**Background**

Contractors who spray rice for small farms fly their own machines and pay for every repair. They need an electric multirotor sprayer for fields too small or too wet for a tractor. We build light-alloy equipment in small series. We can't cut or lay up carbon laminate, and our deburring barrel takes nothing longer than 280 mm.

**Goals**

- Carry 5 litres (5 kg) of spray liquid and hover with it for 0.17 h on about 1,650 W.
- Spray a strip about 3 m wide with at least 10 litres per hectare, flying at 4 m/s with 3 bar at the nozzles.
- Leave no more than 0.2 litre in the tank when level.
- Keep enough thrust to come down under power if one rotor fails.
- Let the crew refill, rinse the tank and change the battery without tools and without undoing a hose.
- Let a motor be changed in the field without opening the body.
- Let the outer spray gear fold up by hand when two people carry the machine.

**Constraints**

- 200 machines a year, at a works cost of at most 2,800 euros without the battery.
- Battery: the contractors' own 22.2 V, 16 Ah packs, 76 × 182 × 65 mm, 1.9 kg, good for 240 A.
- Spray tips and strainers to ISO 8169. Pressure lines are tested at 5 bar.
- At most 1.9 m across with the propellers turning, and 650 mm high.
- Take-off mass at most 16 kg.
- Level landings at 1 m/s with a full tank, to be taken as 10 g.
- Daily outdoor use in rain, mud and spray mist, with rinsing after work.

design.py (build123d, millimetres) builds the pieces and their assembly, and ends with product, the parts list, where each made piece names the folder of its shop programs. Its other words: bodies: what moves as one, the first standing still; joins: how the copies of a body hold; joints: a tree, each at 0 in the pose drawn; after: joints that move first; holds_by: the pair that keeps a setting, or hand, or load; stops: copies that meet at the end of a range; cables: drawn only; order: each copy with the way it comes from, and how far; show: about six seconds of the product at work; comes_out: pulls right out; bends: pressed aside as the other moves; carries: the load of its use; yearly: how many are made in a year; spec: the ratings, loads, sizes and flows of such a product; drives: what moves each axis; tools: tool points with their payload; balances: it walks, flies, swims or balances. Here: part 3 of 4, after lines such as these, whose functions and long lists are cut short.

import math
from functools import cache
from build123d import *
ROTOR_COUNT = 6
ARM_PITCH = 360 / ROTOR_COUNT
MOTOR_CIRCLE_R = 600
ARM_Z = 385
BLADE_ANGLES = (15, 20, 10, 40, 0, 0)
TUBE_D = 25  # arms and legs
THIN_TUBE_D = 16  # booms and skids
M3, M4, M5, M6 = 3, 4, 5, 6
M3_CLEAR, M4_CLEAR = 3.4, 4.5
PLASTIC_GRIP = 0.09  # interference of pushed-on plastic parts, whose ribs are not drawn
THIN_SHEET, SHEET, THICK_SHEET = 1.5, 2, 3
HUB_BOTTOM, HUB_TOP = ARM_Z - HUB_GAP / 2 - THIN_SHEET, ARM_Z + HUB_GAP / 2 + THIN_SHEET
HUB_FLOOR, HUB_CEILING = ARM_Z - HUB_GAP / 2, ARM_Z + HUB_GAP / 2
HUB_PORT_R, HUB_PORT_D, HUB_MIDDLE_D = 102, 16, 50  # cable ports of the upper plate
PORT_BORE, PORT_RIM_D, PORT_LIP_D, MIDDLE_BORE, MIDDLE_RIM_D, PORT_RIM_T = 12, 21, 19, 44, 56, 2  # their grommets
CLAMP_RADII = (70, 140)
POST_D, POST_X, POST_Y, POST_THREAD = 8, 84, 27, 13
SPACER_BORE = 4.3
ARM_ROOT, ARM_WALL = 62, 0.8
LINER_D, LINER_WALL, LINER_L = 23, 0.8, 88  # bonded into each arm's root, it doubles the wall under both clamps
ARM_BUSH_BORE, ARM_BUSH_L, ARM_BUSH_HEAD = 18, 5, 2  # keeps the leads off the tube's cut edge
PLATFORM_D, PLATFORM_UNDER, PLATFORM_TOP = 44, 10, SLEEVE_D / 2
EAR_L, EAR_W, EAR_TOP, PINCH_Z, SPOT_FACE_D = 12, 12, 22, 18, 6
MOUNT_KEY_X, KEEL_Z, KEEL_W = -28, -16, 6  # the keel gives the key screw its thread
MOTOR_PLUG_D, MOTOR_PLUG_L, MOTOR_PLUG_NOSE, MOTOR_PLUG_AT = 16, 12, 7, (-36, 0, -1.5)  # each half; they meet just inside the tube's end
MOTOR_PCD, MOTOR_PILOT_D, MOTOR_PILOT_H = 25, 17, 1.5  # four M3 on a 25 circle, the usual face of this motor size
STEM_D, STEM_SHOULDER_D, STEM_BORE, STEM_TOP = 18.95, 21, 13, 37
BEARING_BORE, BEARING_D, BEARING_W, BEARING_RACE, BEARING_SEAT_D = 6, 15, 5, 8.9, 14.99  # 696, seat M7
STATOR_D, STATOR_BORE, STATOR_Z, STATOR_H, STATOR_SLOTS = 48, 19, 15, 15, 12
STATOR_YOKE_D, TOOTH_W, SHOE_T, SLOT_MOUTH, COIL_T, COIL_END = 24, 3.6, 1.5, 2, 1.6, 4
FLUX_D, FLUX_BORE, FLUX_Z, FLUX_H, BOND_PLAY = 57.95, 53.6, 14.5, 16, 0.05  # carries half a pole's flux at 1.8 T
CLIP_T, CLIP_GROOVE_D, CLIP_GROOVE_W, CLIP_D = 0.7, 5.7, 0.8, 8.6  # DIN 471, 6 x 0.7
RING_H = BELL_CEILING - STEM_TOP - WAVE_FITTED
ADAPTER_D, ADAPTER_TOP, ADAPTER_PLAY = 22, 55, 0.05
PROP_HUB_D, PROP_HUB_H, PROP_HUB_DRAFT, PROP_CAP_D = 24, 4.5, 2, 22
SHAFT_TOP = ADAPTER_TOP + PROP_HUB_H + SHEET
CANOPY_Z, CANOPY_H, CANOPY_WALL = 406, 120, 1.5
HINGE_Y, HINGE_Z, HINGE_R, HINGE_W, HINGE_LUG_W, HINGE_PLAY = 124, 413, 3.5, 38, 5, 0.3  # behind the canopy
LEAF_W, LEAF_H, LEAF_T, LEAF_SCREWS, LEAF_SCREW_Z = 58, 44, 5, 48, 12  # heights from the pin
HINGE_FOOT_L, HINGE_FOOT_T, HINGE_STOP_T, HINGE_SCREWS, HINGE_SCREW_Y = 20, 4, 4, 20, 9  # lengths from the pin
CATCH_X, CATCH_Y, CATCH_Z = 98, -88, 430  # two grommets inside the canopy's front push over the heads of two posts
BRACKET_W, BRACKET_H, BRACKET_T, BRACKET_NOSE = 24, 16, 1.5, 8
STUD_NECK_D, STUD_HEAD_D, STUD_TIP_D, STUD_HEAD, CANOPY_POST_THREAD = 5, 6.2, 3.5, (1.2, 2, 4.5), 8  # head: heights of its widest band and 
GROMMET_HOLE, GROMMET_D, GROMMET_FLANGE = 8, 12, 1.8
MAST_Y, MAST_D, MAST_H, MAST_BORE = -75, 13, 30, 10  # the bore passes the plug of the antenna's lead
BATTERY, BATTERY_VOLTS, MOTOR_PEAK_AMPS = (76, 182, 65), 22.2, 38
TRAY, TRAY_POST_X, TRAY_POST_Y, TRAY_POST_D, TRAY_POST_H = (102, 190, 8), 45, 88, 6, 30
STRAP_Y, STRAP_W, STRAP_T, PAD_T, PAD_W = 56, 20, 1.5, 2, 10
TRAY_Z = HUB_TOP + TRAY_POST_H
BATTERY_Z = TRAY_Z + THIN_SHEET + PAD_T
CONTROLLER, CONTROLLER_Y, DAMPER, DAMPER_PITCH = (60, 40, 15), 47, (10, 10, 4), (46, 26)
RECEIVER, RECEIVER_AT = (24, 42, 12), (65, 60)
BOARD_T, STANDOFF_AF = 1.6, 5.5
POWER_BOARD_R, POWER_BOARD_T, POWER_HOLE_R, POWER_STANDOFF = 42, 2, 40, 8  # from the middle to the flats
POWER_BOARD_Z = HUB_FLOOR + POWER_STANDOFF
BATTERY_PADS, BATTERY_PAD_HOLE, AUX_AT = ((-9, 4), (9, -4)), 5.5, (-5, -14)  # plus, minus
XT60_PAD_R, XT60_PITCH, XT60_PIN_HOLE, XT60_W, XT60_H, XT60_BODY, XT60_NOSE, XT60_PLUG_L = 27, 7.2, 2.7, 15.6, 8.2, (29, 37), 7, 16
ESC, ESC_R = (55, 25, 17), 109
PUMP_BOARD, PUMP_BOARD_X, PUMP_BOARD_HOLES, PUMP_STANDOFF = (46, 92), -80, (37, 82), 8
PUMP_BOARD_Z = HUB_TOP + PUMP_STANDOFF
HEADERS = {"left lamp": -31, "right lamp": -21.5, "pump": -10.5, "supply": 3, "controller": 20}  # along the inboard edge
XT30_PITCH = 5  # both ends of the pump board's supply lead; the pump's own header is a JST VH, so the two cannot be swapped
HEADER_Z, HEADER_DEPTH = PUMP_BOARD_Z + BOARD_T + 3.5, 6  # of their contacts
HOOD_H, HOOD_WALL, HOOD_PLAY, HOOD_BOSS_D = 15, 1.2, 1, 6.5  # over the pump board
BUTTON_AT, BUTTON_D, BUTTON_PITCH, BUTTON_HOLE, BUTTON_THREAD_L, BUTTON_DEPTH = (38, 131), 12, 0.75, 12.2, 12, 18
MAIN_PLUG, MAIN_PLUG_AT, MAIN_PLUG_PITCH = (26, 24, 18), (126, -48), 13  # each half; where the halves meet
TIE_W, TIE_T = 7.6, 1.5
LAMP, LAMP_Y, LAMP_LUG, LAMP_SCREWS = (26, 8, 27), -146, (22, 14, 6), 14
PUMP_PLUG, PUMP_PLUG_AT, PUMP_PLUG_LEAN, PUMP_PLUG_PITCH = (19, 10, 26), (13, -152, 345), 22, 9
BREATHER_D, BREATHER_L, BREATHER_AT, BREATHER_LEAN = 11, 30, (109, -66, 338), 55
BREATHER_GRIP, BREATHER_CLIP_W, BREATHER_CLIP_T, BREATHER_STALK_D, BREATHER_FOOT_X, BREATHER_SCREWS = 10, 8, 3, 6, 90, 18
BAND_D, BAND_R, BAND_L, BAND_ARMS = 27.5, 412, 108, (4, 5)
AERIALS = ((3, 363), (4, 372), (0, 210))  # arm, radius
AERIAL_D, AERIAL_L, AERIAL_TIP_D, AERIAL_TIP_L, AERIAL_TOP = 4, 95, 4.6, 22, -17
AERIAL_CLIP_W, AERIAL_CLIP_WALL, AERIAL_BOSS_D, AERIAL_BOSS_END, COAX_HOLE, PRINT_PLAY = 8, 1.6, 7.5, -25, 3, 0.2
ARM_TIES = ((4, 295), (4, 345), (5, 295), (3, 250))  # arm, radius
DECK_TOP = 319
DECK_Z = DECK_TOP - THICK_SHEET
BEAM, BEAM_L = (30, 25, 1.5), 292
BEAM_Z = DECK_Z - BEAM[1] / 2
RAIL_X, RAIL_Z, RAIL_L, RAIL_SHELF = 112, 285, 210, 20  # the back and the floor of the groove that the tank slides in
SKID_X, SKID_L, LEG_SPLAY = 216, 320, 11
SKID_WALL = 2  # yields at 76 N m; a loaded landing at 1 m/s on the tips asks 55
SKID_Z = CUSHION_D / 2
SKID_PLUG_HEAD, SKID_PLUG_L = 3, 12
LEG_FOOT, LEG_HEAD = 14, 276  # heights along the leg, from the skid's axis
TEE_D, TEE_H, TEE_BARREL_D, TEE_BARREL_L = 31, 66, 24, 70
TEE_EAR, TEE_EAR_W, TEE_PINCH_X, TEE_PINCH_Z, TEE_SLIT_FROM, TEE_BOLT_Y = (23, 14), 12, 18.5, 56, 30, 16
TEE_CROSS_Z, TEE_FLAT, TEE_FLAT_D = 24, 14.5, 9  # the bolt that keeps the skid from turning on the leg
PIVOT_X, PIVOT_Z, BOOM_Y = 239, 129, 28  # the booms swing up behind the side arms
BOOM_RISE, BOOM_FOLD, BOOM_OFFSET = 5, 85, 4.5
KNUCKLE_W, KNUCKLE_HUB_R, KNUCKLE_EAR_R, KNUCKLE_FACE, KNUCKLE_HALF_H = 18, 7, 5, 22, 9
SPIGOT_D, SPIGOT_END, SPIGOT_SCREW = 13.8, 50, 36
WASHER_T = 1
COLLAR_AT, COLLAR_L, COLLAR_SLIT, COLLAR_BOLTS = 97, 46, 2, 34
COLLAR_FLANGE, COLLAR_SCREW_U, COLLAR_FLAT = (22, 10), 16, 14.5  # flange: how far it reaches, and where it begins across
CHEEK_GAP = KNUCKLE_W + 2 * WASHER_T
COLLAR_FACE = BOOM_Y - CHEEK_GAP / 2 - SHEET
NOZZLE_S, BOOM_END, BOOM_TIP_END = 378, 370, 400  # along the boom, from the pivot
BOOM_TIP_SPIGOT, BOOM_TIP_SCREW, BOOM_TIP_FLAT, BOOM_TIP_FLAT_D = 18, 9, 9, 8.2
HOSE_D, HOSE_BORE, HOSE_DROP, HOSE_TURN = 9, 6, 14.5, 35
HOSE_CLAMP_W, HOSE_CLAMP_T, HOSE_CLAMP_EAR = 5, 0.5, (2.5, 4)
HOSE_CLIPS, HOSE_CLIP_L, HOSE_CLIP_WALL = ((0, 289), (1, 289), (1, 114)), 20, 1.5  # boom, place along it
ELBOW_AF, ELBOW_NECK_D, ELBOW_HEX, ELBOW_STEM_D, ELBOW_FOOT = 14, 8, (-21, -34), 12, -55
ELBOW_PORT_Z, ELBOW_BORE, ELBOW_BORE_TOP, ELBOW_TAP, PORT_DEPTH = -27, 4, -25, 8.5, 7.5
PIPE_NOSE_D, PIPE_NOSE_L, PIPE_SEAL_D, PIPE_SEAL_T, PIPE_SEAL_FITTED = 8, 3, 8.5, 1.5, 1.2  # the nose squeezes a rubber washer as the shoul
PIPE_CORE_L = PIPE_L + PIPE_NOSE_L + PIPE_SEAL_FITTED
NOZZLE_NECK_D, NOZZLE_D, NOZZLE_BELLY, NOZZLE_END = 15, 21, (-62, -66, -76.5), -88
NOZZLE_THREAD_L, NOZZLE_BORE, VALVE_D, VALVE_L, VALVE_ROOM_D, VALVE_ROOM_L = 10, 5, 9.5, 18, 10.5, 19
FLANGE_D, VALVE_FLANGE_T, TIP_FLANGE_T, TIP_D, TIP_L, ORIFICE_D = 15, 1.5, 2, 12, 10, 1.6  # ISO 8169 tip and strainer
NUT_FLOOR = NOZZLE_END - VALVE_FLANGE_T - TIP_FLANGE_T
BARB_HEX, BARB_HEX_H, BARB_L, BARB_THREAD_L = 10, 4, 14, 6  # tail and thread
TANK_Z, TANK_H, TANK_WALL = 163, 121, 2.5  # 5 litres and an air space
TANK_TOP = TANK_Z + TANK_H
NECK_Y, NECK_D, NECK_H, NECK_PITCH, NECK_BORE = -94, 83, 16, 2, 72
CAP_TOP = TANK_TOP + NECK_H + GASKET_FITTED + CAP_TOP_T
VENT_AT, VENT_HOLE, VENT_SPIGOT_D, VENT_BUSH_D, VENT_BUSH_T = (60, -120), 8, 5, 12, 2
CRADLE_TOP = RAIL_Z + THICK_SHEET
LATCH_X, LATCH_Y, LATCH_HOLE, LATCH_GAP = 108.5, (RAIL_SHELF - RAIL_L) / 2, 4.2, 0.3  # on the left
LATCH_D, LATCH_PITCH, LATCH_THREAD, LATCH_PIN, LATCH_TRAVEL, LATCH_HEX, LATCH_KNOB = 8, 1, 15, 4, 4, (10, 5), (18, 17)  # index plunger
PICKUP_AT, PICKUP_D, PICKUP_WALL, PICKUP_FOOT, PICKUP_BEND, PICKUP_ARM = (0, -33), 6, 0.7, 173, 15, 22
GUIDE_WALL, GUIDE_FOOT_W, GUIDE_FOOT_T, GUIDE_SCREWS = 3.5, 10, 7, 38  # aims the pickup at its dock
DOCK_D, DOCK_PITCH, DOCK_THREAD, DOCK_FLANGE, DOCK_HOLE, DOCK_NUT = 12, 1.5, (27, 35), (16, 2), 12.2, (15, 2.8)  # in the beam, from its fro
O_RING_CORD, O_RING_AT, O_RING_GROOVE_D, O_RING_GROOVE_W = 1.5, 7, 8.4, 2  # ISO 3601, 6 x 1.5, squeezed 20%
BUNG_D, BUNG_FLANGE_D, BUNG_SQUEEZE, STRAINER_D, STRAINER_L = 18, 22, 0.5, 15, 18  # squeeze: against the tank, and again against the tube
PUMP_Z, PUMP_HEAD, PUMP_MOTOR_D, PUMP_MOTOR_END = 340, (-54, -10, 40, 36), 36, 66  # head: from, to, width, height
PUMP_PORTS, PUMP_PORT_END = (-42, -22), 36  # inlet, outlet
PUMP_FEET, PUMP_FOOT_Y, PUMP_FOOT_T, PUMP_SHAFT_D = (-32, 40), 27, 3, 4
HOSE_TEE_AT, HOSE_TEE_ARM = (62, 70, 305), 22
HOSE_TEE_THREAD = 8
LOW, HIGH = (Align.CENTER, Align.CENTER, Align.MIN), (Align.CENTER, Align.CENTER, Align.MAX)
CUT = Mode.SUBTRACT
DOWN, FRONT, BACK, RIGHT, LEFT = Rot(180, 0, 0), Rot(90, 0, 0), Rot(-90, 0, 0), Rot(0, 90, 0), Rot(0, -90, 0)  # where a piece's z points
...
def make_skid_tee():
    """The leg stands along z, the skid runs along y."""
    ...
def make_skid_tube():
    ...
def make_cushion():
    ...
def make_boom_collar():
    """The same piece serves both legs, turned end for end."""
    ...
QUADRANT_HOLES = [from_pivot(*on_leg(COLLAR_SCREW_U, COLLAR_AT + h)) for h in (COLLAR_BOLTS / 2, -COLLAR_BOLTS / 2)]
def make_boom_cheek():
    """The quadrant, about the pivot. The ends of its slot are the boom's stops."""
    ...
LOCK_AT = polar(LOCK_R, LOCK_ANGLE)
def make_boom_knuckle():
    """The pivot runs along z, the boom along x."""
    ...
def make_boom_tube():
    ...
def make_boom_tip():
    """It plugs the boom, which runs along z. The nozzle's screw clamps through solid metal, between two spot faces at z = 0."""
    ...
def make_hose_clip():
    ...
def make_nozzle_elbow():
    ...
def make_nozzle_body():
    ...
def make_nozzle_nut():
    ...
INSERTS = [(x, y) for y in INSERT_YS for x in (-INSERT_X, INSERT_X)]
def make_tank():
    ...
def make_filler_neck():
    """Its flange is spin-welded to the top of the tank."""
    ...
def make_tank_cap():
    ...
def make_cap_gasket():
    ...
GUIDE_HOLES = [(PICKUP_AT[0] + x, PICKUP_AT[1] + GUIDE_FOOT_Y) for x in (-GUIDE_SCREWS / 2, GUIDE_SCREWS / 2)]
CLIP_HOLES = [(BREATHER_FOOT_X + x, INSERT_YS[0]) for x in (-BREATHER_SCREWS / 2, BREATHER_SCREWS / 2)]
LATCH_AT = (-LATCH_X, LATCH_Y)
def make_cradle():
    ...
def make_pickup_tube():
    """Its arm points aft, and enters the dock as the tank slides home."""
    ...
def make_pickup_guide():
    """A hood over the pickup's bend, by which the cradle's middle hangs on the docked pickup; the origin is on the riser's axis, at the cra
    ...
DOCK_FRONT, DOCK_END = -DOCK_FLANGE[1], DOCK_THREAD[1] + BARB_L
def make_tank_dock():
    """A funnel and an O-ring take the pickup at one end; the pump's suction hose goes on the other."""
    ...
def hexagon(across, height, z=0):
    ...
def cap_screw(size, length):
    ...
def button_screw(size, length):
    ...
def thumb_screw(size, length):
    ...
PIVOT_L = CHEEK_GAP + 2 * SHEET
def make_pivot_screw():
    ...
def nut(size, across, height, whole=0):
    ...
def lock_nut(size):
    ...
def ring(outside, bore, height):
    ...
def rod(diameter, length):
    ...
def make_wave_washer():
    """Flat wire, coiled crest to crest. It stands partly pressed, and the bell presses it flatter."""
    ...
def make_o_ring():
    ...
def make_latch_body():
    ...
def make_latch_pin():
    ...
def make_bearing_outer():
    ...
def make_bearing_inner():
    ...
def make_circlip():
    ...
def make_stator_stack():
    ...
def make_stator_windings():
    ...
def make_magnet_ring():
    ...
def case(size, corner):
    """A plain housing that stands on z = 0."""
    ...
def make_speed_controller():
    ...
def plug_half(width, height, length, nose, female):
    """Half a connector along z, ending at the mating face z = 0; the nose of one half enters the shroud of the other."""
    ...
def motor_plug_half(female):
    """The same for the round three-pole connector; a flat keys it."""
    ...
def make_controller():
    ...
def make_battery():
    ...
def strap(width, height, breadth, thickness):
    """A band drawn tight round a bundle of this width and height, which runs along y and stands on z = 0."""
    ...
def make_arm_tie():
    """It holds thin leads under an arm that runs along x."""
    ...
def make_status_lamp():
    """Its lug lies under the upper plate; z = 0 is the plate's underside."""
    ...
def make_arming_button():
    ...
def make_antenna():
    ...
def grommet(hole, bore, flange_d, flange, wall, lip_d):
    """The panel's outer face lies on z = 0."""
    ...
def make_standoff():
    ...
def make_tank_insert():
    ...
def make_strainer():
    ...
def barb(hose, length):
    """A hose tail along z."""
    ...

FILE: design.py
def make_hose_barb():
    with BuildPart() as fitting:
        add(hexagon(BARB_HEX, BARB_HEX_H))
        Cylinder(M6 / 2, BARB_THREAD_L, align=HIGH)
        with Locations((0, 0, BARB_HEX_H)):
            add(barb(HOSE_BORE, BARB_L))
        Cylinder(1.75, 4 * BARB_L, mode=CUT)
    return fitting.part


VENT_Z, VENT_ARM, VENT_TURN, VENT_SPIGOT_L = 4, 13, 35, 8


def make_vent_elbow():
    with BuildPart() as elbow:
        add(hexagon(8, VENT_Z + 3))
        Cylinder(VENT_SPIGOT_D / 2, VENT_SPIGOT_L, align=HIGH)
        with Locations(Pos(0, 0, VENT_Z) * RIGHT):
            add(barb(3, VENT_ARM))
            Cylinder(0.8, VENT_ARM, align=LOW, mode=CUT)
        with Locations((0, 0, VENT_Z + 1)):
            Cylinder(1.2, VENT_Z + VENT_SPIGOT_L + 1, align=HIGH, mode=CUT)
    return elbow.part


def make_breather():
    r = BREATHER_D / 2
    with BuildPart() as breather:
        revolve(half_section((0.8, -5), (1.5, -5), (1.5, 0), (r, 4), (r, BREATHER_L / 2), (r - 1.5, BREATHER_L / 2), (r - 1.5, BREATHER_L - 8), (r, BREATHER_L - 8), (r, BREATHER_L), (0.8, BREATHER_L)), Axis.Z)
    return breather.part


def make_hose_tee():
    with BuildPart() as tee:
        Box(2 * (HOSE_TEE_ARM - BARB_L), 10, 8)
        Cylinder(4, DECK_Z - HOSE_TEE_AT[2], align=LOW)
        for way in (RIGHT, LEFT, BACK):
            with Locations(way * Pos(0, 0, 4)):
                add(barb(HOSE_BORE, HOSE_TEE_ARM - 4))
        for way in (RIGHT, LEFT, BACK):
            with Locations(way):
                Cylinder(1.9 if way is BACK else 2, HOSE_TEE_ARM, align=LOW, mode=CUT)
        with Locations((0, 0, DECK_Z - HOSE_TEE_AT[2])):
            Cylinder(M3 / 2, HOSE_TEE_THREAD, align=HIGH, mode=CUT)
    return tee.part


def make_drip_valve():
    with BuildPart() as valve:
        revolve(half_section((2.5, -VALVE_FLANGE_T), (FLANGE_D / 2, -VALVE_FLANGE_T), (FLANGE_D / 2, 0), (VALVE_D / 2, 0), (VALVE_D / 2, VALVE_L), (2.5, VALVE_L)), Axis.Z)
    return valve.part


def make_nozzle_tip():
    with BuildPart() as tip:
        revolve(half_section((2.5, TIP_FLANGE_T), (FLANGE_D / 2, TIP_FLANGE_T), (FLANGE_D / 2, 0), (TIP_D / 2, 0), (TIP_D / 2, 1 - TIP_L), (TIP_D / 2 - 1, -TIP_L),
                             (2.5, -TIP_L), (ORIFICE_D / 2, 1 - TIP_L), (ORIFICE_D / 2, 2 - TIP_L), (2.5, 4 - TIP_L)), Axis.Z)
    return tip.part


def make_hose_clamp():
    """An ear clamp, closed on a hose that runs along z; its ear points to +x."""
    with BuildPart() as clamp:
        with BuildSketch():
            Circle(HOSE_D / 2 + HOSE_CLAMP_T)
            RectangleRounded(HOSE_D / 2 + HOSE_CLAMP_T + HOSE_CLAMP_EAR[0], HOSE_CLAMP_EAR[1], 1, align=(Align.MIN, Align.CENTER))
            Circle(HOSE_D / 2, mode=CUT)
        extrude(amount=HOSE_CLAMP_W / 2, both=True)
    return clamp.part


def make_arm_bush():
    with BuildPart() as bush:
        Cylinder(TUBE_D / 2, ARM_BUSH_HEAD, align=LOW)
        Cylinder((LINER_D + PLASTIC_GRIP) / 2 - LINER_WALL, ARM_BUSH_L, align=HIGH)
        Cylinder(ARM_BUSH_BORE / 2, 4 * ARM_BUSH_L, mode=CUT)
        fillet(bush.faces().sort_by(Axis.Z)[-1].inner_wires()[0].edges(), 0.8 * ARM_BUSH_HEAD)
    return bush.part


def make_skid_plug():
    with BuildPart() as plug:
        Cylinder(THIN_TUBE_D / 2, SKID_PLUG_HEAD, align=LOW)
        fillet(plug.edges().sort_by(Axis.Z)[-1], 2)
        Cylinder((THIN_TUBE_D + PLASTIC_GRIP) / 2 - SKID_WALL, SKID_PLUG_L, align=HIGH)
        with Locations((0, 0, -1)):
            Cylinder(THIN_TUBE_D / 2 - SKID_WALL - 1.5, SKID_PLUG_L, align=HIGH, mode=CUT)
    return plug.part


PUMP_ARMATURE, PUMP_CRANK = (2, 44, 22), (-30, -20, 12)  # from, to, diameter


def make_pump():
    """The shaft runs along x at z = 0."""
    back, front, width, height = PUMP_HEAD
    seat = DECK_TOP - PUMP_Z
    with BuildPart() as pump:
        with BuildSketch(Plane.YZ.offset(back)):
            RectangleRounded(width, height, 6)
        extrude(amount=front - back)
        with Locations(Pos(front, 0, 0) * RIGHT):
            Cylinder(PUMP_MOTOR_D / 2, PUMP_MOTOR_END - front, align=LOW)
        for x in PUMP_FEET:
            with BuildSketch(Plane.XY.offset(seat)):
                with Locations((x, 0)):
                    SlotCenterToCenter(2 * PUMP_FOOT_Y, 12, rotation=90)
                    with GridLocations(0, 2 * PUMP_FOOT_Y, 1, 2):
                        Circle(M3_CLEAR / 2, mode=CUT)
            extrude(amount=PUMP_FOOT_T)
            with Locations((x, 0, seat)):
                Box(12, 22, 10, align=LOW)
        with Locations(*[Pos(x, width / 2, 0) * BACK for x in PUMP_PORTS]):
            add(barb(HOSE_BORE, PUMP_PORT_END - width / 2))
        with Locations(*[Pos(x, PUMP_PORT_END, 0) * BACK for x in PUMP_PORTS]):
            Cylinder(2, PUMP_PORT_END - width / 2 + 4, align=HIGH, mode=CUT)
        for start, end, across in (PUMP_ARMATURE, PUMP_CRANK):
            with Locations(Pos(start - 0.1, 0, 0) * RIGHT):
                Cylinder(across / 2 + 2, end - start + 0.2, align=LOW, mode=CUT)
        with Locations(Pos(PUMP_CRANK[0], 0, 0) * RIGHT):
            Cylinder(PUMP_SHAFT_D / 2 + 0.02, PUMP_MOTOR_END - PUMP_CRANK[0], align=LOW, mode=CUT)
    return pump.part


def make_pump_rotor():
    with BuildPart() as rotor:
        for (start, end, across), throw in ((PUMP_ARMATURE, 0), (PUMP_CRANK, 1.2), ((PUMP_CRANK[0], PUMP_MOTOR_END - 1, PUMP_SHAFT_D), 0)):
            with Locations(Pos(start, throw, 0) * RIGHT):
                Cylinder(across / 2, end - start, align=LOW)
    return rotor.part


# ================================================================ Places

def beside(side, x, y, z, lean=0):
    """A place on the right (side 1) or left (-1) whose x points outboard, turned about y so that x rises by lean."""
    return Pos(side * x, y, z) * Rot(0, 0, 90 - 90 * side) * Rot(0, -lean, 0)


SIDES = (1, -1)
ARMS = [Rot(0, 0, k * ARM_PITCH) * Pos(0, 0, ARM_Z) for k in range(ROTOR_COUNT)]
BAYS = [Rot(0, 0, (k + 0.5) * ARM_PITCH) for k in range(ROTOR_COUNT)]
MOUNTS = [arm * Pos(MOTOR_CIRCLE_R, 0, 0) for arm in ARMS]
MOTORS = [mount * Pos(0, 0, PLATFORM_TOP) for mount in MOUNTS]
ROTORS = [Pos(motor.position) * Rot(0, 0, angle) for motor, angle in zip(MOTORS, BLADE_ANGLES)]
BEARING_ZS = (STEM_TOP - BEARING_W, -MOTOR_PILOT_H)
XT60_Z = POWER_BOARD_Z + POWER_BOARD_T + XT60_H / 2
XT60S = [bay * Pos(XT60_BODY[1], 0, XT60_Z) * RIGHT * Rot(0, 0, 90) for bay in BAYS]
MOTOR_PLUGS = [mount * Pos(*MOTOR_PLUG_AT) * LEFT for mount in MOUNTS]
CATCH_PLACES = [beside(side, CATCH_X, CATCH_Y, CATCH_Z) for side in SIDES]
MAST_PLACE = Pos(0, MAST_Y, CANOPY_Z + CANOPY_H)
MAIN_PLUG_PLACE = Pos(*MAIN_PLUG_AT, HUB_TOP + MAIN_PLUG[2] / 2) * FRONT
PUMP_PLUG_PLACE = Pos(*PUMP_PLUG_AT) * Rot(0, PUMP_PLUG_LEAN, 0) * DOWN
VENT_PLACE = Pos(*VENT_AT, TANK_TOP + VENT_BUSH_T) * Rot(0, 0, VENT_TURN)
RAILS = [beside(side, RAIL_X, 0, RAIL_Z) * FRONT for side in SIDES]
LATCH_PLACE = Pos(*LATCH_AT, RAIL_Z + LATCH_GAP + LATCH_THREAD)
DOCK_PLACE = Pos(PICKUP_AT[0], -BEAM[0] / 2, BEAM_Z) * BACK
AERIAL_PLACES = [ARMS[k] * Pos(r, 0, 0) for k, r in AERIALS]
LEGS = [beside(side, SKID_X, 0, SKID_Z, LEG_SPLAY) for side in SIDES]
BOOMS = [beside(side, PIVOT_X, BOOM_Y, PIVOT_Z, BOOM_RISE) for side in SIDES]
BOOM_AXES = [boom * Pos(0, 0, BOOM_OFFSET) for boom in BOOMS]
NOZZLES = [axis * Pos(NOZZLE_S, 0, 0) for axis in BOOM_AXES]
QUADRANT_FRONT, QUADRANT_BACK = COLLAR_FACE, COLLAR_FACE + PIVOT_L
QUADRANT_POSTS = [(side * (PIVOT_X + x), PIVOT_Z + z) for side in SIDES for x, z in QUADRANT_HOLES]
LOCKS = [(boom * Pos(LOCK_AT[0], 0, LOCK_AT[1])).position for boom in BOOMS]

HOSE_CLIP_PLACES = [BOOM_AXES[k] * Pos(s, 0, 0) * Rot(SIDES[k] * HOSE_TURN, 0, 0) * RIGHT for k, s in HOSE_CLIPS]
TAIL_GRIP = BARB_L / 2  # where a clamp sits, back from the tip of its tail
HOSE_CLAMP_PLACES = [*[nozzle * Pos(TAIL_GRIP - ELBOW_AF / 2 - BARB_HEX_H - BARB_L, 0, ELBOW_PORT_Z) * LEFT * Rot(0, 0, 180) for nozzle in NOZZLES],
                     *[Pos(*HOSE_TEE_AT) * way * Pos(0, 0, HOSE_TEE_ARM - TAIL_GRIP) * Rot(0, 0, turn) for way, turn in ((RIGHT, 0), (LEFT, 180), (BACK, 90))],
                     *[Pos(x, PUMP_PORT_END - TAIL_GRIP, PUMP_Z) * BACK * Rot(0, 0, -90) for x in PUMP_PORTS],
                     DOCK_PLACE * Pos(0, 0, DOCK_END - TAIL_GRIP)]

if __name__ == "__main__":
    clamp, arm_tube, mount, base, bell = make_arm_clamp(), make_arm_tube(), make_motor_mount(), make_motor_base(), make_motor_bell()
    stack, windings, magnets, flux_ring, shaft = make_stator_stack(), make_stator_windings(), make_magnet_ring(), make_flux_ring(), make_motor_shaft()
    outer_ring, inner_ring, spacer_ring, circlip = make_bearing_outer(), make_bearing_inner(), make_spacer_ring(), make_circlip()
    adapter, prop_cap, propeller_cw, propeller_ccw = make_prop_adapter(), make_prop_cap(), make_propeller_cw(), make_propeller_ccw()
    leg_cheek, boom_cheek, cushion, esc = make_leg_cheek(), make_boom_cheek(), make_cushion(), make_speed_controller()
    standoff, band, nylon_washer, wave_washer = make_standoff(), ring(BAND_D, TUBE_D + 0.1, BAND_L), ring(10, 5.3, WASHER_T), make_wave_washer()
    assembly = Compound(children=[
        Pos(0, 0, HUB_BOTTOM) * make_lower_plate(),  # Lower plate-1
        Pos(0, 0, HUB_CEILING) * make_upper_plate(),  # Upper plate-1
        Pos(0, 0, HUB_TOP) * grommet(HUB_MIDDLE_D, MIDDLE_BORE, MIDDLE_RIM_D, PORT_RIM_T, THIN_SHEET, MIDDLE_RIM_D),  # Middle grommet-1
        *[Pos(x, y, HUB_TOP) * grommet(HUB_PORT_D, PORT_BORE, PORT_RIM_D, PORT_RIM_T, THIN_SHEET, PORT_LIP_D) for x, y in HUB_PORTS],  # Port grommet
        *[arm * Pos(r, 0, 0) * way * clamp for way in (DOWN, Rot()) for r in CLAMP_RADII for arm in ARMS],  # Arm clamp
        *[Pos(p.X, p.Y, HUB_TOP) * cap_screw(M3, 45) for p in CLAMP_HOLES],  # Clamp bolt
        *[Pos(p.X, p.Y, HUB_BOTTOM) * DOWN * lock_nut(M3) for p in CLAMP_HOLES],  # Clamp nut
        *[arm * Pos(CLAMP_RADII[0], 0, HUB_BOTTOM - ARM_Z) * DOWN * button_screw(M3, 10) for arm in ARMS],  # Root key screw
        *[Pos(x, y, HUB_FLOOR) * make_hub_spacer() for x, y in four(POST_X, POST_Y)],  # Hub spacer
        *[Pos(x, y, HUB_TOP) * cap_screw(M4, 50) for x, y in four(POST_X, POST_Y)],  # Gear bolt
        *[arm * Pos(ARM_ROOT, 0, 0) * RIGHT * arm_tube for arm in ARMS],  # Arm tube
        *[arm * Pos(ARM_ROOT, 0, 0) * RIGHT * make_arm_liner() for arm in ARMS],  # Arm liner
        *[arm * Pos(ARM_ROOT, 0, 0) * LEFT * make_arm_bush() for arm in ARMS],  # Arm bush
        *[place * motor_plug_half(True) for place in MOTOR_PLUGS],  # Motor socket
        *[place * motor_plug_half(False) for place in MOTOR_PLUGS],  # Motor plug
        *[place * mount for place in MOUNTS],  # Motor mount
        *[place * Pos(PINCH_X, EAR_W / 2, PINCH_Z) * BACK * cap_screw(M3, 12) for place in MOUNTS],  # Pinch screw
        *[place * Pos(MOUNT_KEY_X, 0, KEEL_Z) * DOWN * button_screw(M3, 6) for place in MOUNTS],  # Mount key screw
        *[place * Pos(x, y, PLATFORM_UNDER) * DOWN * button_screw(M3, 10) for place in MOUNTS for x, y in MOTOR_SCREWS],  # Motor screw
        *[place * base for place in MOTORS],  # Motor base
        *[place * Pos(0, 0, z) * outer_ring for place in MOTORS for z in BEARING_ZS],  # Bearing outer ring
        *[place * Pos(0, 0, z) * inner_ring for place in MOTORS for z in BEARING_ZS],  # Bearing inner ring
        *[place * Pos(0, 0, STATOR_Z) * stack for place in MOTORS],  # Stator stack
        *[place * Pos(0, 0, STATOR_Z) * windings for place in MOTORS],  # Stator windings
        *[place * Pos(0, 0, STATOR_Z) * magnets for place in ROTORS],  # Rotor magnets
        *[place * Pos(0, 0, FLUX_Z) * flux_ring for place in ROTORS],  # Flux ring
        *[place * bell for place in ROTORS],  # Motor bell
        *[place * shaft for place in ROTORS],  # Motor shaft
        *[place * Pos(0, 0, STEM_TOP) * spacer_ring for place in ROTORS],  # Spacer ring
        *[place * Pos(0, 0, STEM_TOP + RING_H) * wave_washer for place in ROTORS],  # Wave washer
        *[place * Pos(0, 0, -MOTOR_PILOT_H - CLIP_T) * circlip for place in ROTORS],  # Circlip
        *[place * adapter for place in ROTORS],  # Propeller adapter
        *[place * Pos(0, 0, ADAPTER_TOP + PROP_HUB_H / 2) * propeller_cw for place in ROTORS[0::2]],  # Propeller CW
        *[place * Pos(0, 0, ADAPTER_TOP + PROP_HUB_H / 2) * propeller_ccw for place in ROTORS[1::2]],  # Propeller CCW
        *[place * Pos(0, 0, ADAPTER_TOP + PROP_HUB_H) * prop_cap for place in ROTORS],  # Propeller cap
        *[place * Pos(x, y, SHAFT_TOP) * button_screw(M3, 22) for place in ROTORS for x, y in PROP_HOLES],  # Propeller screw
        ARMS[BAND_ARMS[0]] * Pos(BAND_R, 0, 0) * RIGHT * band,  # Green lamp-1
        ARMS[BAND_ARMS[1]] * Pos(BAND_R, 0, 0) * RIGHT * band,  # Red lamp-1
        *[place * make_aerial_clip() for place in AERIAL_PLACES],  # Aerial clip
        *[place * Pos(0, 0, AERIAL_TOP - AERIAL_L) * rod(AERIAL_D, AERIAL_L) for place in AERIAL_PLACES],  # Aerial
        *[place * Pos(0, 0, AERIAL_TOP - AERIAL_L - AERIAL_TIP_L) * rod(AERIAL_TIP_D, AERIAL_TIP_L) for place in AERIAL_PLACES],  # Aerial tip
        *[ARMS[k] * Pos(r, 0, 0) * make_arm_tie() for k, r in ARM_TIES],  # Arm tie
        Pos(0, 0, POWER_BOARD_Z) * make_power_board(),  # Power board-1
        Pos(PUMP_BOARD_X, 0, PUMP_BOARD_Z) * make_pump_board(),  # Pump board-1
        *[Pos(x, y, z) * standoff for holes, z in ((POWER_HOLES, HUB_FLOOR), (PUMP_BOARD_POSTS, HUB_TOP)) for x, y in holes],  # Standoff
        *[Pos(x, y, z) * DOWN * button_screw(M3, 5) for holes, z in ((POWER_HOLES, HUB_BOTTOM), (PUMP_BOARD_POSTS, HUB_CEILING)) for x, y in holes],  # Standoff screw
        *[Pos(x, y, POWER_BOARD_Z + POWER_BOARD_T) * button_screw(M3, 5) for x, y in POWER_HOLES],  # Board screw
        Pos(PUMP_BOARD_X, 0, PUMP_BOARD_Z + BOARD_T) * make_board_hood(),  # Board hood-1
        *[Pos(x, y, PUMP_BOARD_Z + BOARD_T + HOOD_H) * button_screw(M3, 20) for x, y in PUMP_BOARD_POSTS],  # Hood screw
        *[place * plug_half(XT60_W, XT60_H, XT60_BODY[1] - XT60_BODY[0], XT60_NOSE, False) for place in XT60S],  # Arm socket
        *[place * plug_half(XT60_W, XT60_H, XT60_PLUG_L, XT60_NOSE, True) for place in XT60S],  # Arm plug
        *[bay * Pos(ESC_R, 0, HUB_FLOOR) * esc for bay in BAYS],  # Speed controller
        *[Pos(x, CONTROLLER_Y + y, HUB_TOP) * make_damping_pad() for x, y in four(DAMPER_PITCH[0] / 2, DAMPER_PITCH[1] / 2)],  # Damping pad
        Pos(0, CONTROLLER_Y, HUB_TOP + DAMPER[2]) * make_controller(),  # Flight controller-1
        Pos(*RECEIVER_AT, HUB_TOP) * case(RECEIVER, 2),  # Receiver-1
        Pos(*BUTTON_AT, HUB_TOP) * make_arming_button(),  # Arming button-1
        Pos(*BUTTON_AT, HUB_CEILING) * DOWN * nut(BUTTON_D, 14, 2),  # Button nut-1
        Pos(0, LAMP_Y, HUB_CEILING) * make_status_lamp(),  # Status lamp-1
        *[Pos(x, y, HUB_TOP) * button_screw(M3, 6) for x, y in LAMP_HOLES],  # Lamp screw
        *[Pos(x, y, HUB_TOP) * ring(TRAY_POST_D, M3, TRAY_POST_H) for x, y in four(TRAY_POST_X, TRAY_POST_Y)],  # Tray post
        *[Pos(x, y, HUB_TOP) * make_canopy_post() for x, y in CATCHES],  # Canopy post
        *[Pos(x, y, HUB_CEILING) * DOWN * button_screw(M3, 8) for x, y in four(TRAY_POST_X, TRAY_POST_Y) + CATCHES],  # Foot screw
        Pos(0, 0, TRAY_Z) * make_battery_tray(),  # Battery tray-1
        *[Pos(x, y, TRAY_Z + THIN_SHEET) * button_screw(M3, 8) for x, y in four(TRAY_POST_X, TRAY_POST_Y)],  # Tray screw
        Pos(0, 0, TRAY_Z + THIN_SHEET) * make_battery_pad(),  # Battery pad-1
        Pos(0, 0, BATTERY_Z) * make_battery(),  # Battery-1
        *[Pos(0, y, TRAY_Z) * strap(BATTERY[0], BATTERY_Z + BATTERY[2] - TRAY_Z, STRAP_W, STRAP_T) for y in (-STRAP_Y, STRAP_Y)],  # Battery strap
        MAIN_PLUG_PLACE * plug_half(MAIN_PLUG[0], MAIN_PLUG[2], MAIN_PLUG[1], 10, False),  # Main socket-1
        MAIN_PLUG_PLACE * plug_half(MAIN_PLUG[0], MAIN_PLUG[2], MAIN_PLUG[1], 10, True),  # Main plug-1
        Pos(MAIN_PLUG_AT[0], MAIN_PLUG_AT[1] - MAIN_PLUG[1], HUB_TOP + MAIN_PLUG[2]) * make_plug_grip(),  # Plug grip-1
        Pos(MAIN_PLUG_AT[0], TIE_Y, HUB_CEILING) * strap(MAIN_PLUG[0], MAIN_PLUG[2] + THIN_SHEET, TIE_W, TIE_T),  # Socket tie-1
        Pos(0, 0, CANOPY_Z) * make_canopy(),  # Canopy-1
        *[place * make_catch_bracket() for place in CATCH_PLACES],  # Catch bracket
        *[place * grommet(GROMMET_HOLE, STUD_NECK_D, GROMMET_D, GROMMET_FLANGE, BRACKET_T, GROMMET_D) for place in CATCH_PLACES],  # Canopy grommet
        Pos(0, HINGE_Y, HUB_TOP) * make_hinge_foot(),  # Hinge foot-1
        *[Pos(x, y, HUB_TOP + HINGE_FOOT_T) * button_screw(M3, 12) for x, y in HINGE_HOLES],  # Hinge screw
        *[Pos(x, y, HUB_CEILING) * DOWN * lock_nut(M3) for x, y in HINGE_HOLES],  # Hinge nut
        HINGE_PLACE * make_hinge_leaf(),  # Hinge leaf-1
        *[HINGE_PLACE * hole * Pos(0, 0, -CANOPY_WALL) * DOWN * button_screw(M3, 12) for hole in LEAF_HOLES],  # Leaf screw
        *[HINGE_PLACE * hole * Pos(0, 0, LEAF_T) * lock_nut(M3) for hole in LEAF_HOLES],  # Leaf nut
        Pos(-HINGE_W / 2, HINGE_Y, HINGE_Z) * LEFT * cap_screw(M3, 45),  # Hinge pin-1
        Pos(HINGE_W / 2, HINGE_Y, HINGE_Z) * RIGHT * lock_nut(M3),  # Pin nut-1
        MAST_PLACE * make_antenna_mast(),  # Antenna mast-1
        *[MAST_PLACE * Pos(x, y, -CANOPY_WALL) * DOWN * button_screw(M3, 5) for x, y in MAST_HOLES],  # Mast screw
        MAST_PLACE * Pos(0, 0, MAST_H) * make_antenna(),  # Satellite antenna-1
        *[Pos(x, y, DECK_TOP) * make_deck_post() for x, y in four(POST_X, POST_Y)],  # Deck post
        *[Pos(x, y, DECK_Z) * DOWN * button_screw(M4, 10) for x, y in four(POST_X, POST_Y)],  # Deck screw
        Pos(0, 0, DECK_Z) * make_deck(),  # Deck-1
        Pos(0, 0, BEAM_Z) * make_cross_beam(),  # Cross beam-1
        *[Pos(0, 0, BEAM_Z) * place * make_hanger_sleeve() for place in HANGER_SLEEVES],  # Hanger sleeve
        *[Pos(0, 0, BEAM_Z) * place * make_cheek_sleeve() for place in CHEEK_SLEEVES],  # Cheek sleeve
        *[Pos(x, y, DECK_Z - BEAM[1]) * DOWN * button_screw(M4, 35) for x, y in DECK_BOLTS],  # Beam bolt
        *[Pos(x, y, DECK_TOP) * lock_nut(M4) for x, y in DECK_BOLTS],  # Beam nut
        DOCK_PLACE * make_tank_dock(),  # Tank dock-1
        DOCK_PLACE * Pos(0, 0, O_RING_AT) * make_o_ring(),  # Dock seal-1
        DOCK_PLACE * Pos(0, 0, BEAM[0]) * nut(DOCK_D, *DOCK_NUT),  # Dock nut-1
        *[place * make_rail_hanger() for place in RAILS],  # Rail hanger
        *[Pos(x, y, DECK_TOP) * cap_screw(M4, 35) for x, y in HANGER_HOLES],  # Hanger screw
        *[place * make_rail() for place in RAILS],  # Rail
        *[place * Pos(0, y, z) * LEFT * button_screw(M4, 10) for place in RAILS for y, z in RAIL_HOLES],  # Rail screw
        *[beside(side, 0, y * (BEAM[0] + SHEET) / 2, 0) * FRONT * Pos(0, 0, -SHEET / 2) * leg_cheek for side in SIDES for y in (-1, 1)],  # Leg cheek
        *[Pos(side * x, -BEAM[0] / 2 - SHEET, z) * FRONT * cap_screw(M4, 40) for side in SIDES for x, z in CHEEK_HOLES],  # Cheek bolt
        *[Pos(side * x, BEAM[0] / 2 + SHEET, z) * BACK * lock_nut(M4) for side in SIDES for x, z in CHEEK_HOLES],  # Cheek nut
        *[leg * make_leg_socket() for leg in LEGS],  # Leg socket
        *[leg * Pos(0, 0, LEG_FOOT) * make_leg_tube() for leg in LEGS],  # Leg tube
        *[leg * make_skid_tee() for leg in LEGS],  # Skid tee
        *[leg * Pos(TEE_PINCH_X, -TEE_EAR_W / 2, TEE_PINCH_Z) * FRONT * cap_screw(M3, 18) for leg in LEGS],  # Tee pinch bolt
        *[leg * Pos(TEE_BARREL_D / 2, TEE_BOLT_Y, 0) * RIGHT * button_screw(M3, 30) for leg in LEGS],  # Skid bolt
        *[leg * Pos(0, -TEE_FLAT, TEE_CROSS_Z) * FRONT * button_screw(M4, 35) for leg in LEGS],  # Leg bolt
        *[leg * Pos(0, TEE_FLAT, TEE_CROSS_Z) * BACK * lock_nut(M4) for leg in LEGS],  # Leg nut
        *[leg * at * lock_nut(M3) for leg in LEGS for at in (Pos(TEE_PINCH_X, TEE_EAR_W / 2, TEE_PINCH_Z) * BACK, Pos(-TEE_BARREL_D / 2, TEE_BOLT_Y, 0) * LEFT)],  # Tee nut
        *[leg * Pos(0, -SKID_L / 2, 0) * BACK * make_skid_tube() for leg in LEGS],  # Skid tube
        *[Pos(side * SKID_X, -SKID_L / 2, SKID_Z) * BACK * cushion for side in SIDES],  # Blue cushion
        *[Pos(side * SKID_X, SKID_L / 2, SKID_Z) * FRONT * cushion for side in SIDES],  # Red cushion
        *[Pos(side * SKID_X, 0, SKID_Z) * way * Pos(0, 0, SKID_L / 2) * make_skid_plug() for side in SIDES for way in (FRONT, BACK)],  # Skid plug
        *[leg * Pos(0, 0, COLLAR_AT) * way * make_boom_collar() for leg, way in zip(LEGS, (Rot(), DOWN))],  # Boom collar
        *[leg * Pos(COLLAR_FLAT, 0, COLLAR_BOLT_H) * RIGHT * cap_screw(M4, 35) for leg in LEGS],  # Collar bolt
        *[leg * Pos(-COLLAR_FLAT, 0, COLLAR_BOLT_H) * LEFT * lock_nut(M4) for leg in LEGS],  # Collar nut
        *[beside(side, PIVOT_X, BOOM_Y + y * (CHEEK_GAP + SHEET) / 2, PIVOT_Z) * FRONT * Pos(0, 0, -SHEET / 2) * boom_cheek for side in SIDES for y in (-1, 1)],  # Boom cheek
        *[Pos(x, QUADRANT_FRONT + SHEET, z) * BACK * ring(POST_D, SPACER_BORE, CHEEK_GAP) for x, z in QUADRANT_POSTS],  # Cheek spacer
        *[Pos(x, QUADRANT_BACK, z) * BACK * cap_screw(M4, 30) for x, z in QUADRANT_POSTS],  # Quadrant screw
        *[Pos(side * PIVOT_X, QUADRANT_BACK, PIVOT_Z) * FRONT * make_pivot_screw() for side in SIDES],  # Pivot screw
        *[Pos(side * PIVOT_X, QUADRANT_BACK, PIVOT_Z) * BACK * lock_nut(M4) for side in SIDES],  # Pivot nut
        *[Pos(side * PIVOT_X, BOOM_Y, PIVOT_Z) * way * Pos(0, 0, KNUCKLE_W / 2) * nylon_washer for side in SIDES for way in (FRONT, BACK)],  # Pivot washer
        *[Pos(p) * BACK * Pos(0, 0, KNUCKLE_W / 2) * nylon_washer for p in LOCKS],  # Lock washer
        *[Pos(p.X, QUADRANT_BACK, p.Z) * BACK * thumb_screw(M5, 25) for p in LOCKS],  # Lock screw
        *[boom * FRONT * make_boom_knuckle() for boom in BOOMS],  # Boom knuckle
        *[axis * Pos(KNUCKLE_FACE, 0, 0) * RIGHT * make_boom_tube() for axis in BOOM_AXES],  # Boom tube
        *[axis * Pos(SPIGOT_SCREW, 0, THIN_TUBE_D / 2) * cap_screw(M3, 12) for axis in BOOM_AXES],  # Spigot screw
        *[place * make_hose_clip() for place in HOSE_CLIP_PLACES],  # Hose clip
        *[place * RIGHT * make_boom_tip() for place in NOZZLES],  # Boom tip
        *[axis * Pos(BOOM_END - BOOM_TIP_SCREW, 0, -THIN_TUBE_D / 2) * DOWN * button_screw(M3, 12) for axis in BOOM_AXES],  # Tip screw
        *[place * Pos(0, 0, BOOM_TIP_FLAT) * button_screw(M4, 25) for place in NOZZLES],  # Nozzle screw
        *[place * Rot(0, 0, -90) * make_nozzle_elbow() for place in NOZZLES],  # Nozzle elbow
        *[place * Pos(-ELBOW_AF / 2, 0, ELBOW_PORT_Z) * LEFT * make_hose_barb() for place in NOZZLES],  # Hose barb
        *[place * make_nozzle_body() for place in NOZZLES],  # Nozzle body
        *[place * Pos(0, 0, ELBOW_FOOT - PIPE_CORE_L) * ring(PIPE_SEAL_D, NOZZLE_BORE, PIPE_SEAL_T) for place in NOZZLES],  # Nozzle seal
        *[place * Pos(0, 0, NOZZLE_END) * make_drip_valve() for place in NOZZLES],  # Drip valve
        *[place * Pos(0, 0, NUT_FLOOR) * make_nozzle_tip() for place in NOZZLES],  # Nozzle tip
        *[place * make_nozzle_nut() for place in NOZZLES],  # Nozzle nut
        Pos(0, 0, TANK_Z) * make_tank(),  # Tank-1
        Pos(0, NECK_Y, TANK_TOP) * make_filler_neck(),  # Filler neck-1
        Pos(0, NECK_Y, CAP_TOP) * make_tank_cap(),  # Tank cap-1
        Pos(0, NECK_Y, TANK_TOP + NECK_H) * make_cap_gasket(),  # Cap gasket-1
        Pos(*VENT_AT, TANK_TOP) * grommet(VENT_HOLE + BUNG_SQUEEZE, VENT_SPIGOT_D - BUNG_SQUEEZE, VENT_BUSH_D, VENT_BUSH_T, TANK_WALL, VENT_HOLE + 2),  # Vent bush-1
        VENT_PLACE * make_vent_elbow(),  # Vent elbow-1
        BREATHER_PLACE * make_breather(),  # Breather-1
        BREATHER_FOOT * make_breather_clip(),  # Breather clip-1
        *[Pos(x, y, CRADLE_TOP + BREATHER_CLIP_T) * button_screw(M3, 6) for x, y in CLIP_HOLES],  # Clip screw
        *[Pos(x, y, RAIL_Z) * make_tank_insert() for x, y in INSERTS],  # Tank insert
        Pos(0, 0, RAIL_Z) * make_cradle(),  # Cradle-1
        *[Pos(x, y, CRADLE_TOP) * button_screw(M4, 10) for x, y in INSERTS],  # Tank screw
        LATCH_PLACE * make_latch_body(),  # Latch body-1
        LATCH_PLACE * make_latch_pin(),  # Latch pin-1
        Pos(*LATCH_AT, CRADLE_TOP) * nut(LATCH_D, 13, 4),  # Latch nut-1
        Pos(*PICKUP_AT, CRADLE_TOP) * make_pickup_guide(),  # Pickup guide-1
        *[Pos(x, y, CRADLE_TOP + GUIDE_FOOT_T) * button_screw(M3, 10) for x, y in GUIDE_HOLES],  # Guide screw
        Pos(*PICKUP_AT, PICKUP_FOOT) * make_pickup_tube(),  # Pickup tube-1
        Pos(*PICKUP_AT, TANK_TOP) * grommet(BUNG_D + 2 * BUNG_SQUEEZE, PICKUP_D - 2 * BUNG_SQUEEZE, BUNG_FLANGE_D, 3, TANK_WALL, BUNG_D + 3),  # Pickup bung-1
        Pos(*PICKUP_AT, PICKUP_FOOT - 6) * make_strainer(),  # Strainer-1
        Pos(0, 0, PUMP_Z) * make_pump(),  # Pump-1
        Pos(0, 0, PUMP_Z) * make_pump_rotor(),  # Pump rotor-1
        *[Pos(x, y, DECK_TOP + PUMP_FOOT_T) * button_screw(M3, 12) for x, y in PUMP_HOLES],  # Pump screw
        *[Pos(x, y, DECK_Z) * DOWN * lock_nut(M3) for x, y in PUMP_HOLES],  # Pump nut
        Pos(*HOSE_TEE_AT) * make_hose_tee(),  # Hose tee-1
        Pos(*HOSE_TEE_AT[:2], DECK_TOP) * button_screw(M3, 10),  # Tee screw-1
        *[place * make_hose_clamp() for place in HOSE_CLAMP_PLACES],  # Hose clamp
        PUMP_PLUG_PLACE * plug_half(*PUMP_PLUG, 8, False),  # Pump socket-1
        PUMP_PLUG_PLACE * plug_half(*PUMP_PLUG, 8, True),  # Pump plug-1
    ])


# ================================================================ Cables and hoses

def at(place, x, y, z):
    return (place * Pos(x, y, z)).position

def cable(d, finish, corners, bodies=None, radius=None):
    """A cable along straight runs from corner to corner, bent at three diameters or more."""
    points, bodies, radius = [Vector(c) for c in corners], bodies or ["frame"] * len(corners), radius or 3.3 * d
    runs = [b - a for a, b in zip(points, points[1:])]
    ways = [run.normalized() for run in runs]
    through = [(bodies[0], points[0], ways[0])]
    for k in range(1, len(points) - 1):
        before, after = ways[k - 1], ways[k]
        half = math.radians(before.get_angle(after)) / 2
        if half < 0.01:
            continue
        reach = radius * math.tan(half)
        middle = points[k] + (after - before).normalized() * radius * (1 / math.cos(half) - 1)
        bend = [(points[k] - before * reach, before), (middle, (before + after).normalized()), (points[k] + after * reach, after)]
        through += [(bodies[k], p, way) for p, way in (bend if half > 0.5 else bend[::2])]
    through.append((bodies[-1], points[-1], ways[-1]))
    return {"d": d, "finish": finish, "through": [[body, [round(v, 2) for v in p], [round(v, 3) for v in way]] for body, p, way in through]}


BLACK, RED, WHITE = "black rubber", "#c8201e rubber", "#f2f2f2 plastic"
PHASE_D, POWER_D, MAIN_D, SIGNAL_D, THIN_D, PUMP_LEAD_D, VENT_D = 3, 3.5, 6.5, 2, 1.5, 2.5, 4
ESC_END, PLUG_END = ESC_R - ESC[0] / 2, XT60_BODY[1] + XT60_PLUG_L
CONTROLLER_Z, CONTROLLER_FRONT = HUB_TOP + DAMPER[2] + CONTROLLER[2] / 2, CONTROLLER_Y - CONTROLLER[1] / 2
MAIN_Z, RECEIVER_Z = HUB_TOP + MAIN_PLUG[2] / 2, HUB_TOP + RECEIVER[2] / 2
HOSE_MEETS = (100, 84)  # where each hose comes down to its boom
SLACK_ARM, SLACK = 5, 42
UNDER_ARM = -TUBE_D / 2 - 1.4


def header(name, dy=0, out=-HEADER_DEPTH):
    return PUMP_BOARD_X + PUMP_BOARD[0] / 2 + out, HEADERS[name] + dy, HEADER_Z


def arm_cables(k):
    """From the power board to the speed controller, from there through the tube to the motor, and the throttle signal.
    The bight of the phase leads in the hub lets their plug be drawn out of the tube's end."""
    arm, bay, mount, (plug_x, _, plug_z), out = ARMS[k], BAYS[k], MOUNTS[k], MOTOR_PLUG_AT, []
    for y, sag in ((-3.2, -7), (0, -4), (3.2, -5.5)):
        slack = [at(mount, 42, y + 12, sag - SLACK), at(mount, 18, y - 14, sag - SLACK), at(mount, 6, y, plug_z)] if k == SLACK_ARM else [at(mount, 42, y, sag), at(mount, -4, y, sag), at(mount, -18, y, plug_z)]
        out.append(cable(PHASE_D, BLACK, [
            at(mount, 18, y, PLATFORM_TOP + STATOR_Z - COIL_END + 0.5), at(mount, 18, y, PLATFORM_TOP + 1), at(mount, 42, y, PLATFORM_TOP + 1), *slack,
            at(mount, plug_x + MOTOR_PLUG_L, y, plug_z)], radius=9.2))
        out.append(cable(PHASE_D, BLACK, [
            at(mount, plug_x - MOTOR_PLUG_L, y, plug_z), at(mount, -80, y, plug_z), at(arm, 200, y, 4), at(arm, 40 + y, y, 4), at(bay, 40 + y, -y, ARM_Z + 4), at(bay, 62, -y, ARM_Z + 4),
            at(bay, ESC_END - 6, -y, HUB_FLOOR + 14), at(bay, ESC_END, -y, HUB_FLOOR + 14)], radius=9.2))
    for y, finish in ((XT60_PITCH / 2, RED), (-XT60_PITCH / 2, BLACK)):  # minus lies at the plug's chamfered side
        out.append(cable(POWER_D, finish, [at(bay, PLUG_END, y, XT60_Z), at(bay, PLUG_END + 5, y, XT60_Z), at(bay, ESC_END - 6, y, HUB_FLOOR + 6), at(bay, ESC_END, y, HUB_FLOOR + 6)]))
    socket = 5 * (k - 2.5)
    out.append(cable(SIGNAL_D, WHITE, [at(bay, ESC_END, 9, HUB_FLOOR + 11), at(bay, 72, 9, HUB_FLOOR + 11), at(bay, 60, 9, HUB_CEILING - 8), (socket, 15, HUB_CEILING - 8),
                                       (socket, 15, CONTROLLER_Z), (socket, CONTROLLER_FRONT, CONTROLLER_Z)]))
    return out


def along_arm(k, side, y, port):
    """Under arm k, past its outer clamp on one side, and up through the port there."""
    x0, y0 = polar(HUB_PORT_R, side * ARM_PITCH / 2)
    return [at(ARMS[k], 200, y, UNDER_ARM), at(ARMS[k], 165, side * 24 + y, -9), at(ARMS[k], 135, side * 30 + y, 4), at(ARMS[k], x0 + port[0], y0 + port[1], 6), at(ARMS[k], x0 + port[0], y0 + port[1], port[2] - ARM_Z)]


def boom_hose(k):
    side, axis, boom = SIDES[k], BOOM_AXES[k], ("right boom", "left boom")[k]
    drop, behind = polar(HOSE_DROP, HOSE_TURN)
    x, y, z = HOSE_TEE_AT
    corners = [(x + side * (HOSE_TEE_ARM - BARB_L), y, z), (x + side * HOSE_TEE_ARM, y, z), (side * 135, y, z - 4), (side * 186, 52, 260),
               at(axis, HOSE_MEETS[k], side * (behind + 5), -drop), at(axis, HOSE_MEETS[k] + 18, side * behind, -drop),
               at(axis, 306, side * behind, -drop), at(axis, NOZZLE_S - 34, 0, ELBOW_PORT_Z), at(axis, NOZZLE_S - ELBOW_AF / 2 - BARB_HEX_H, 0, ELBOW_PORT_Z)]
    return cable(HOSE_D, WHITE, corners, ["frame"] * 4 + [boom] * 5, 28)


def aerial_lead(n, side, port, rest):
    k, r = AERIALS[n]
    start = [at(ARMS[k], r - AERIAL_CLIP_W / 2 + 2, 0, AERIAL_TOP - COAX_HOLE / 2), at(ARMS[k], r - 8, 0, AERIAL_TOP - COAX_HOLE / 2)]
    under = [at(ARMS[k], r - 20, -0.8, UNDER_ARM)] + along_arm(k, side, -0.8, port) if r > 230 else along_arm(k, side, -0.8, port)[1:]
    return cable(THIN_D, BLACK, start + under + rest)


def lamp_lead(k, name, port, rest):
    return cable(THIN_D, RED, [at(ARMS[k], BAND_R, 13.3, 0), at(ARMS[k], BAND_R - 10, 14, 0), at(ARMS[k], 372, 12, -11), at(ARMS[k], 356, 0.8, UNDER_ARM - 0.4), *along_arm(k, -1, 0.8, port), *rest, header(name)])


def harness():
    (plug_x, plug_y), (rx, ry), (tee_x, tee_y, tee_z) = MAIN_PLUG_AT, RECEIVER_AT, HOSE_TEE_AT
    board_top, side = POWER_BOARD_Z + POWER_BOARD_T, CONTROLLER[0] / 2
    out = [c for k in range(ROTOR_COUNT) for c in arm_cables(k)]
    for (x, y), way, finish, leaves, passes in zip(BATTERY_PADS, SIDES, (RED, BLACK), (-85, -76), (-106, -98)):
        pin = plug_x + way * MAIN_PLUG_PITCH / 2
        out.append(cable(MAIN_D, finish, [(x, y, board_top), (x, y, MAIN_Z), (pin, y, MAIN_Z), (pin, plug_y + MAIN_PLUG[1], MAIN_Z)], radius=19.6))
        out.append(cable(MAIN_D, finish, [(BATTERY[0] / 2, leaves, 464), (61, leaves, 464), (64, passes, MAIN_Z), (pin, passes, MAIN_Z), (pin, plug_y - MAIN_PLUG[1], MAIN_Z)], radius=19.6))
    for way, finish, below in zip(SIDES, (RED, BLACK), (WHITE, BLACK)):
        pin, pole, dy = way * PUMP_PLUG_PITCH / 2, way * XT30_PITCH / 2, 1.3 * way
        out.append(cable(PUMP_LEAD_D, finish, [(AUX_AT[0] + pole, AUX_AT[1], board_top + 10), (AUX_AT[0] + pole, AUX_AT[1], 425), (-32, HEADERS["supply"] + pole, 425),
                                               header("supply", pole, 12), header("supply", pole)], radius=7.6))
        out.append(cable(PUMP_LEAD_D, finish, [header("pump", dy), header("pump", dy, 17), (-28 + dy, -28, 428), (3 + dy, -60, 424), (3 + dy, -HUB_PORT_R, 424), (3 + dy, -HUB_PORT_R, 391),
                                               at(PUMP_PLUG_PLACE, pin, 0, -PUMP_PLUG[2] - 24), at(PUMP_PLUG_PLACE, pin, 0, -PUMP_PLUG[2])], radius=7.6))
        # These two pass over the way of the tank's cap and pickup
        out.append(cable(PUMP_LEAD_D, below, [at(PUMP_PLUG_PLACE, pin, 0, PUMP_PLUG[2]), at(PUMP_PLUG_PLACE, pin, 0, PUMP_PLUG[2] + 8), (14 + pin, -130, 313), (38 + pin, -110, 310), (62 + pin, -60, 332),
                                              (76 - dy, -40, PUMP_Z), (76 - dy, -6 * way, PUMP_Z), (PUMP_MOTOR_END, -6 * way, PUMP_Z)], radius=7.6))
    roof = CANOPY_Z + CANOPY_H - CANOPY_WALL - PHASE_D / 2
    out += [
        cable(PUMP_LEAD_D, BLACK, [header("controller"), header("controller", out=13), (-44, CONTROLLER_Y, CONTROLLER_Z), (-side, CONTROLLER_Y, CONTROLLER_Z)], radius=7.6),
        *[cable(THIN_D, finish, [(rx - RECEIVER[0] / 2, y, RECEIVER_Z + 2), (side, y, RECEIVER_Z + 2)]) for y, finish in ((43, BLACK), (45, RED), (47, WHITE))],
        # The antenna's lead is taped along the canopy's roof and rear wall, and crosses the hinge in a loop; the tape is not drawn
        cable(PHASE_D, BLACK, [at(MAST_PLACE, 0, 0, MAST_H), (0, MAST_Y, roof - 12), (-8, MAST_Y + 35, roof), (-34, 106, roof), (-34, 110, 444), (-34, 106, 422), (24, 104, 424), (24, 84, CONTROLLER_Z),
                               (24, CONTROLLER_Y + CONTROLLER[1] / 2, CONTROLLER_Z)], ["canopy"] * 5 + ["frame"] * 4, 9.2),
        cable(SIGNAL_D, BLACK, [(0, LAMP_Y, 391), (-4, 2 - HUB_PORT_R, 391), (-4, 2 - HUB_PORT_R, 419), (-22, -40, 422), (-20, 10, CONTROLLER_Z), (-17.5, CONTROLLER_FRONT, CONTROLLER_Z)]),
        cable(SIGNAL_D, BLACK, [(*BUTTON_AT, HUB_TOP - BUTTON_DEPTH), (*BUTTON_AT, HUB_TOP - 27), (26, 106, HUB_TOP - 27), (12, HUB_PORT_R, 390), (0, HUB_PORT_R, 394), (0, HUB_PORT_R, CONTROLLER_Z), (0, CONTROLLER_Y + CONTROLLER[1] / 2, CONTROLLER_Z)]),
        aerial_lead(0, -1, (0, 0, RECEIVER_Z), [(-60, 77, RECEIVER_Z), (rx - RECEIVER[0] / 2, 77, RECEIVER_Z)]),
        aerial_lead(1, 1, (-3, 0, 427), [(40, -60, 427), (rx - 6, 15, 424), (rx - 6, 28, RECEIVER_Z + 3), (rx - 6, ry - RECEIVER[1] / 2, RECEIVER_Z + 3)]),
        aerial_lead(2, 1, (2, 0, RECEIVER_Z + 2), [(rx + RECEIVER[0] / 2, 54, RECEIVER_Z + 2)]),
        lamp_lead(BAND_ARMS[0], "left lamp", (0, -2, HEADER_Z), [(-47, -54, HEADER_Z), header("left lamp", out=10)]),
        lamp_lead(BAND_ARMS[1], "right lamp", (0, -4, 414), [(-30, -76, 414), (-43, -50, HEADER_Z), header("right lamp", out=14)]),
        cable(HOSE_D, WHITE, [at(DOCK_PLACE, 0, 0, DOCK_THREAD[1] + 1), (PICKUP_AT[0], 65, BEAM_Z), (PUMP_PORTS[0], 65, PUMP_Z), (PUMP_PORTS[0], PUMP_HEAD[2] / 2 + 1, PUMP_Z)], radius=27.5),
        cable(HOSE_D, WHITE, [(PUMP_PORTS[1], PUMP_HEAD[2] / 2 + 1, PUMP_Z), (PUMP_PORTS[1], 112, PUMP_Z), (tee_x, 112, tee_z), (tee_x, tee_y + HOSE_TEE_ARM - BARB_L, tee_z)], radius=28),
        boom_hose(0), boom_hose(1),
        cable(VENT_D, WHITE, [at(VENT_PLACE, 5, 0, VENT_Z), at(VENT_PLACE, 22, 0, VENT_Z), at(BREATHER_PLACE, 0, 0, -20), at(BREATHER_PLACE, 0, 0, 0)], ["tank"] * 4, 14),
    ]
    return out


# ================================================================ Product

def made(folder, material, finish, **more):
    return {"folder": folder, "material": material, "finish": finish, **more}


def bought(name, material, finish, grams, **more):
    return {"bought": name, "material": material, "finish": finish, "grams": grams, **more}


def fastener(name):
    return {"bought": name, "material": "stainless steel A2", "finish": "blackened steel"}


def thread(male, d, pitch, start, end):
    return {"male": male, "d": d, "pitch": pitch, "from": start, "to": end}


def axial(male, d, pitch, start, end):
    return thread(male, d, pitch, [0, 0, start], [0, 0, end])


def some(name, first, last=None):
    return [f"{name}-{n}" for n in range(first, (last or first) + 1)]


def put(names, way, travel):
    return {"put": [names] if isinstance(names, str) else names, "from": [round(v, 4) for v in way], "travel": travel}


def first(name):
    return {"put": [name]}


def tied(names):
    return {"put": names, "in_place": "tied"}


def toward(place, x, y, z):
    return at(place, x, y, z) - place.position
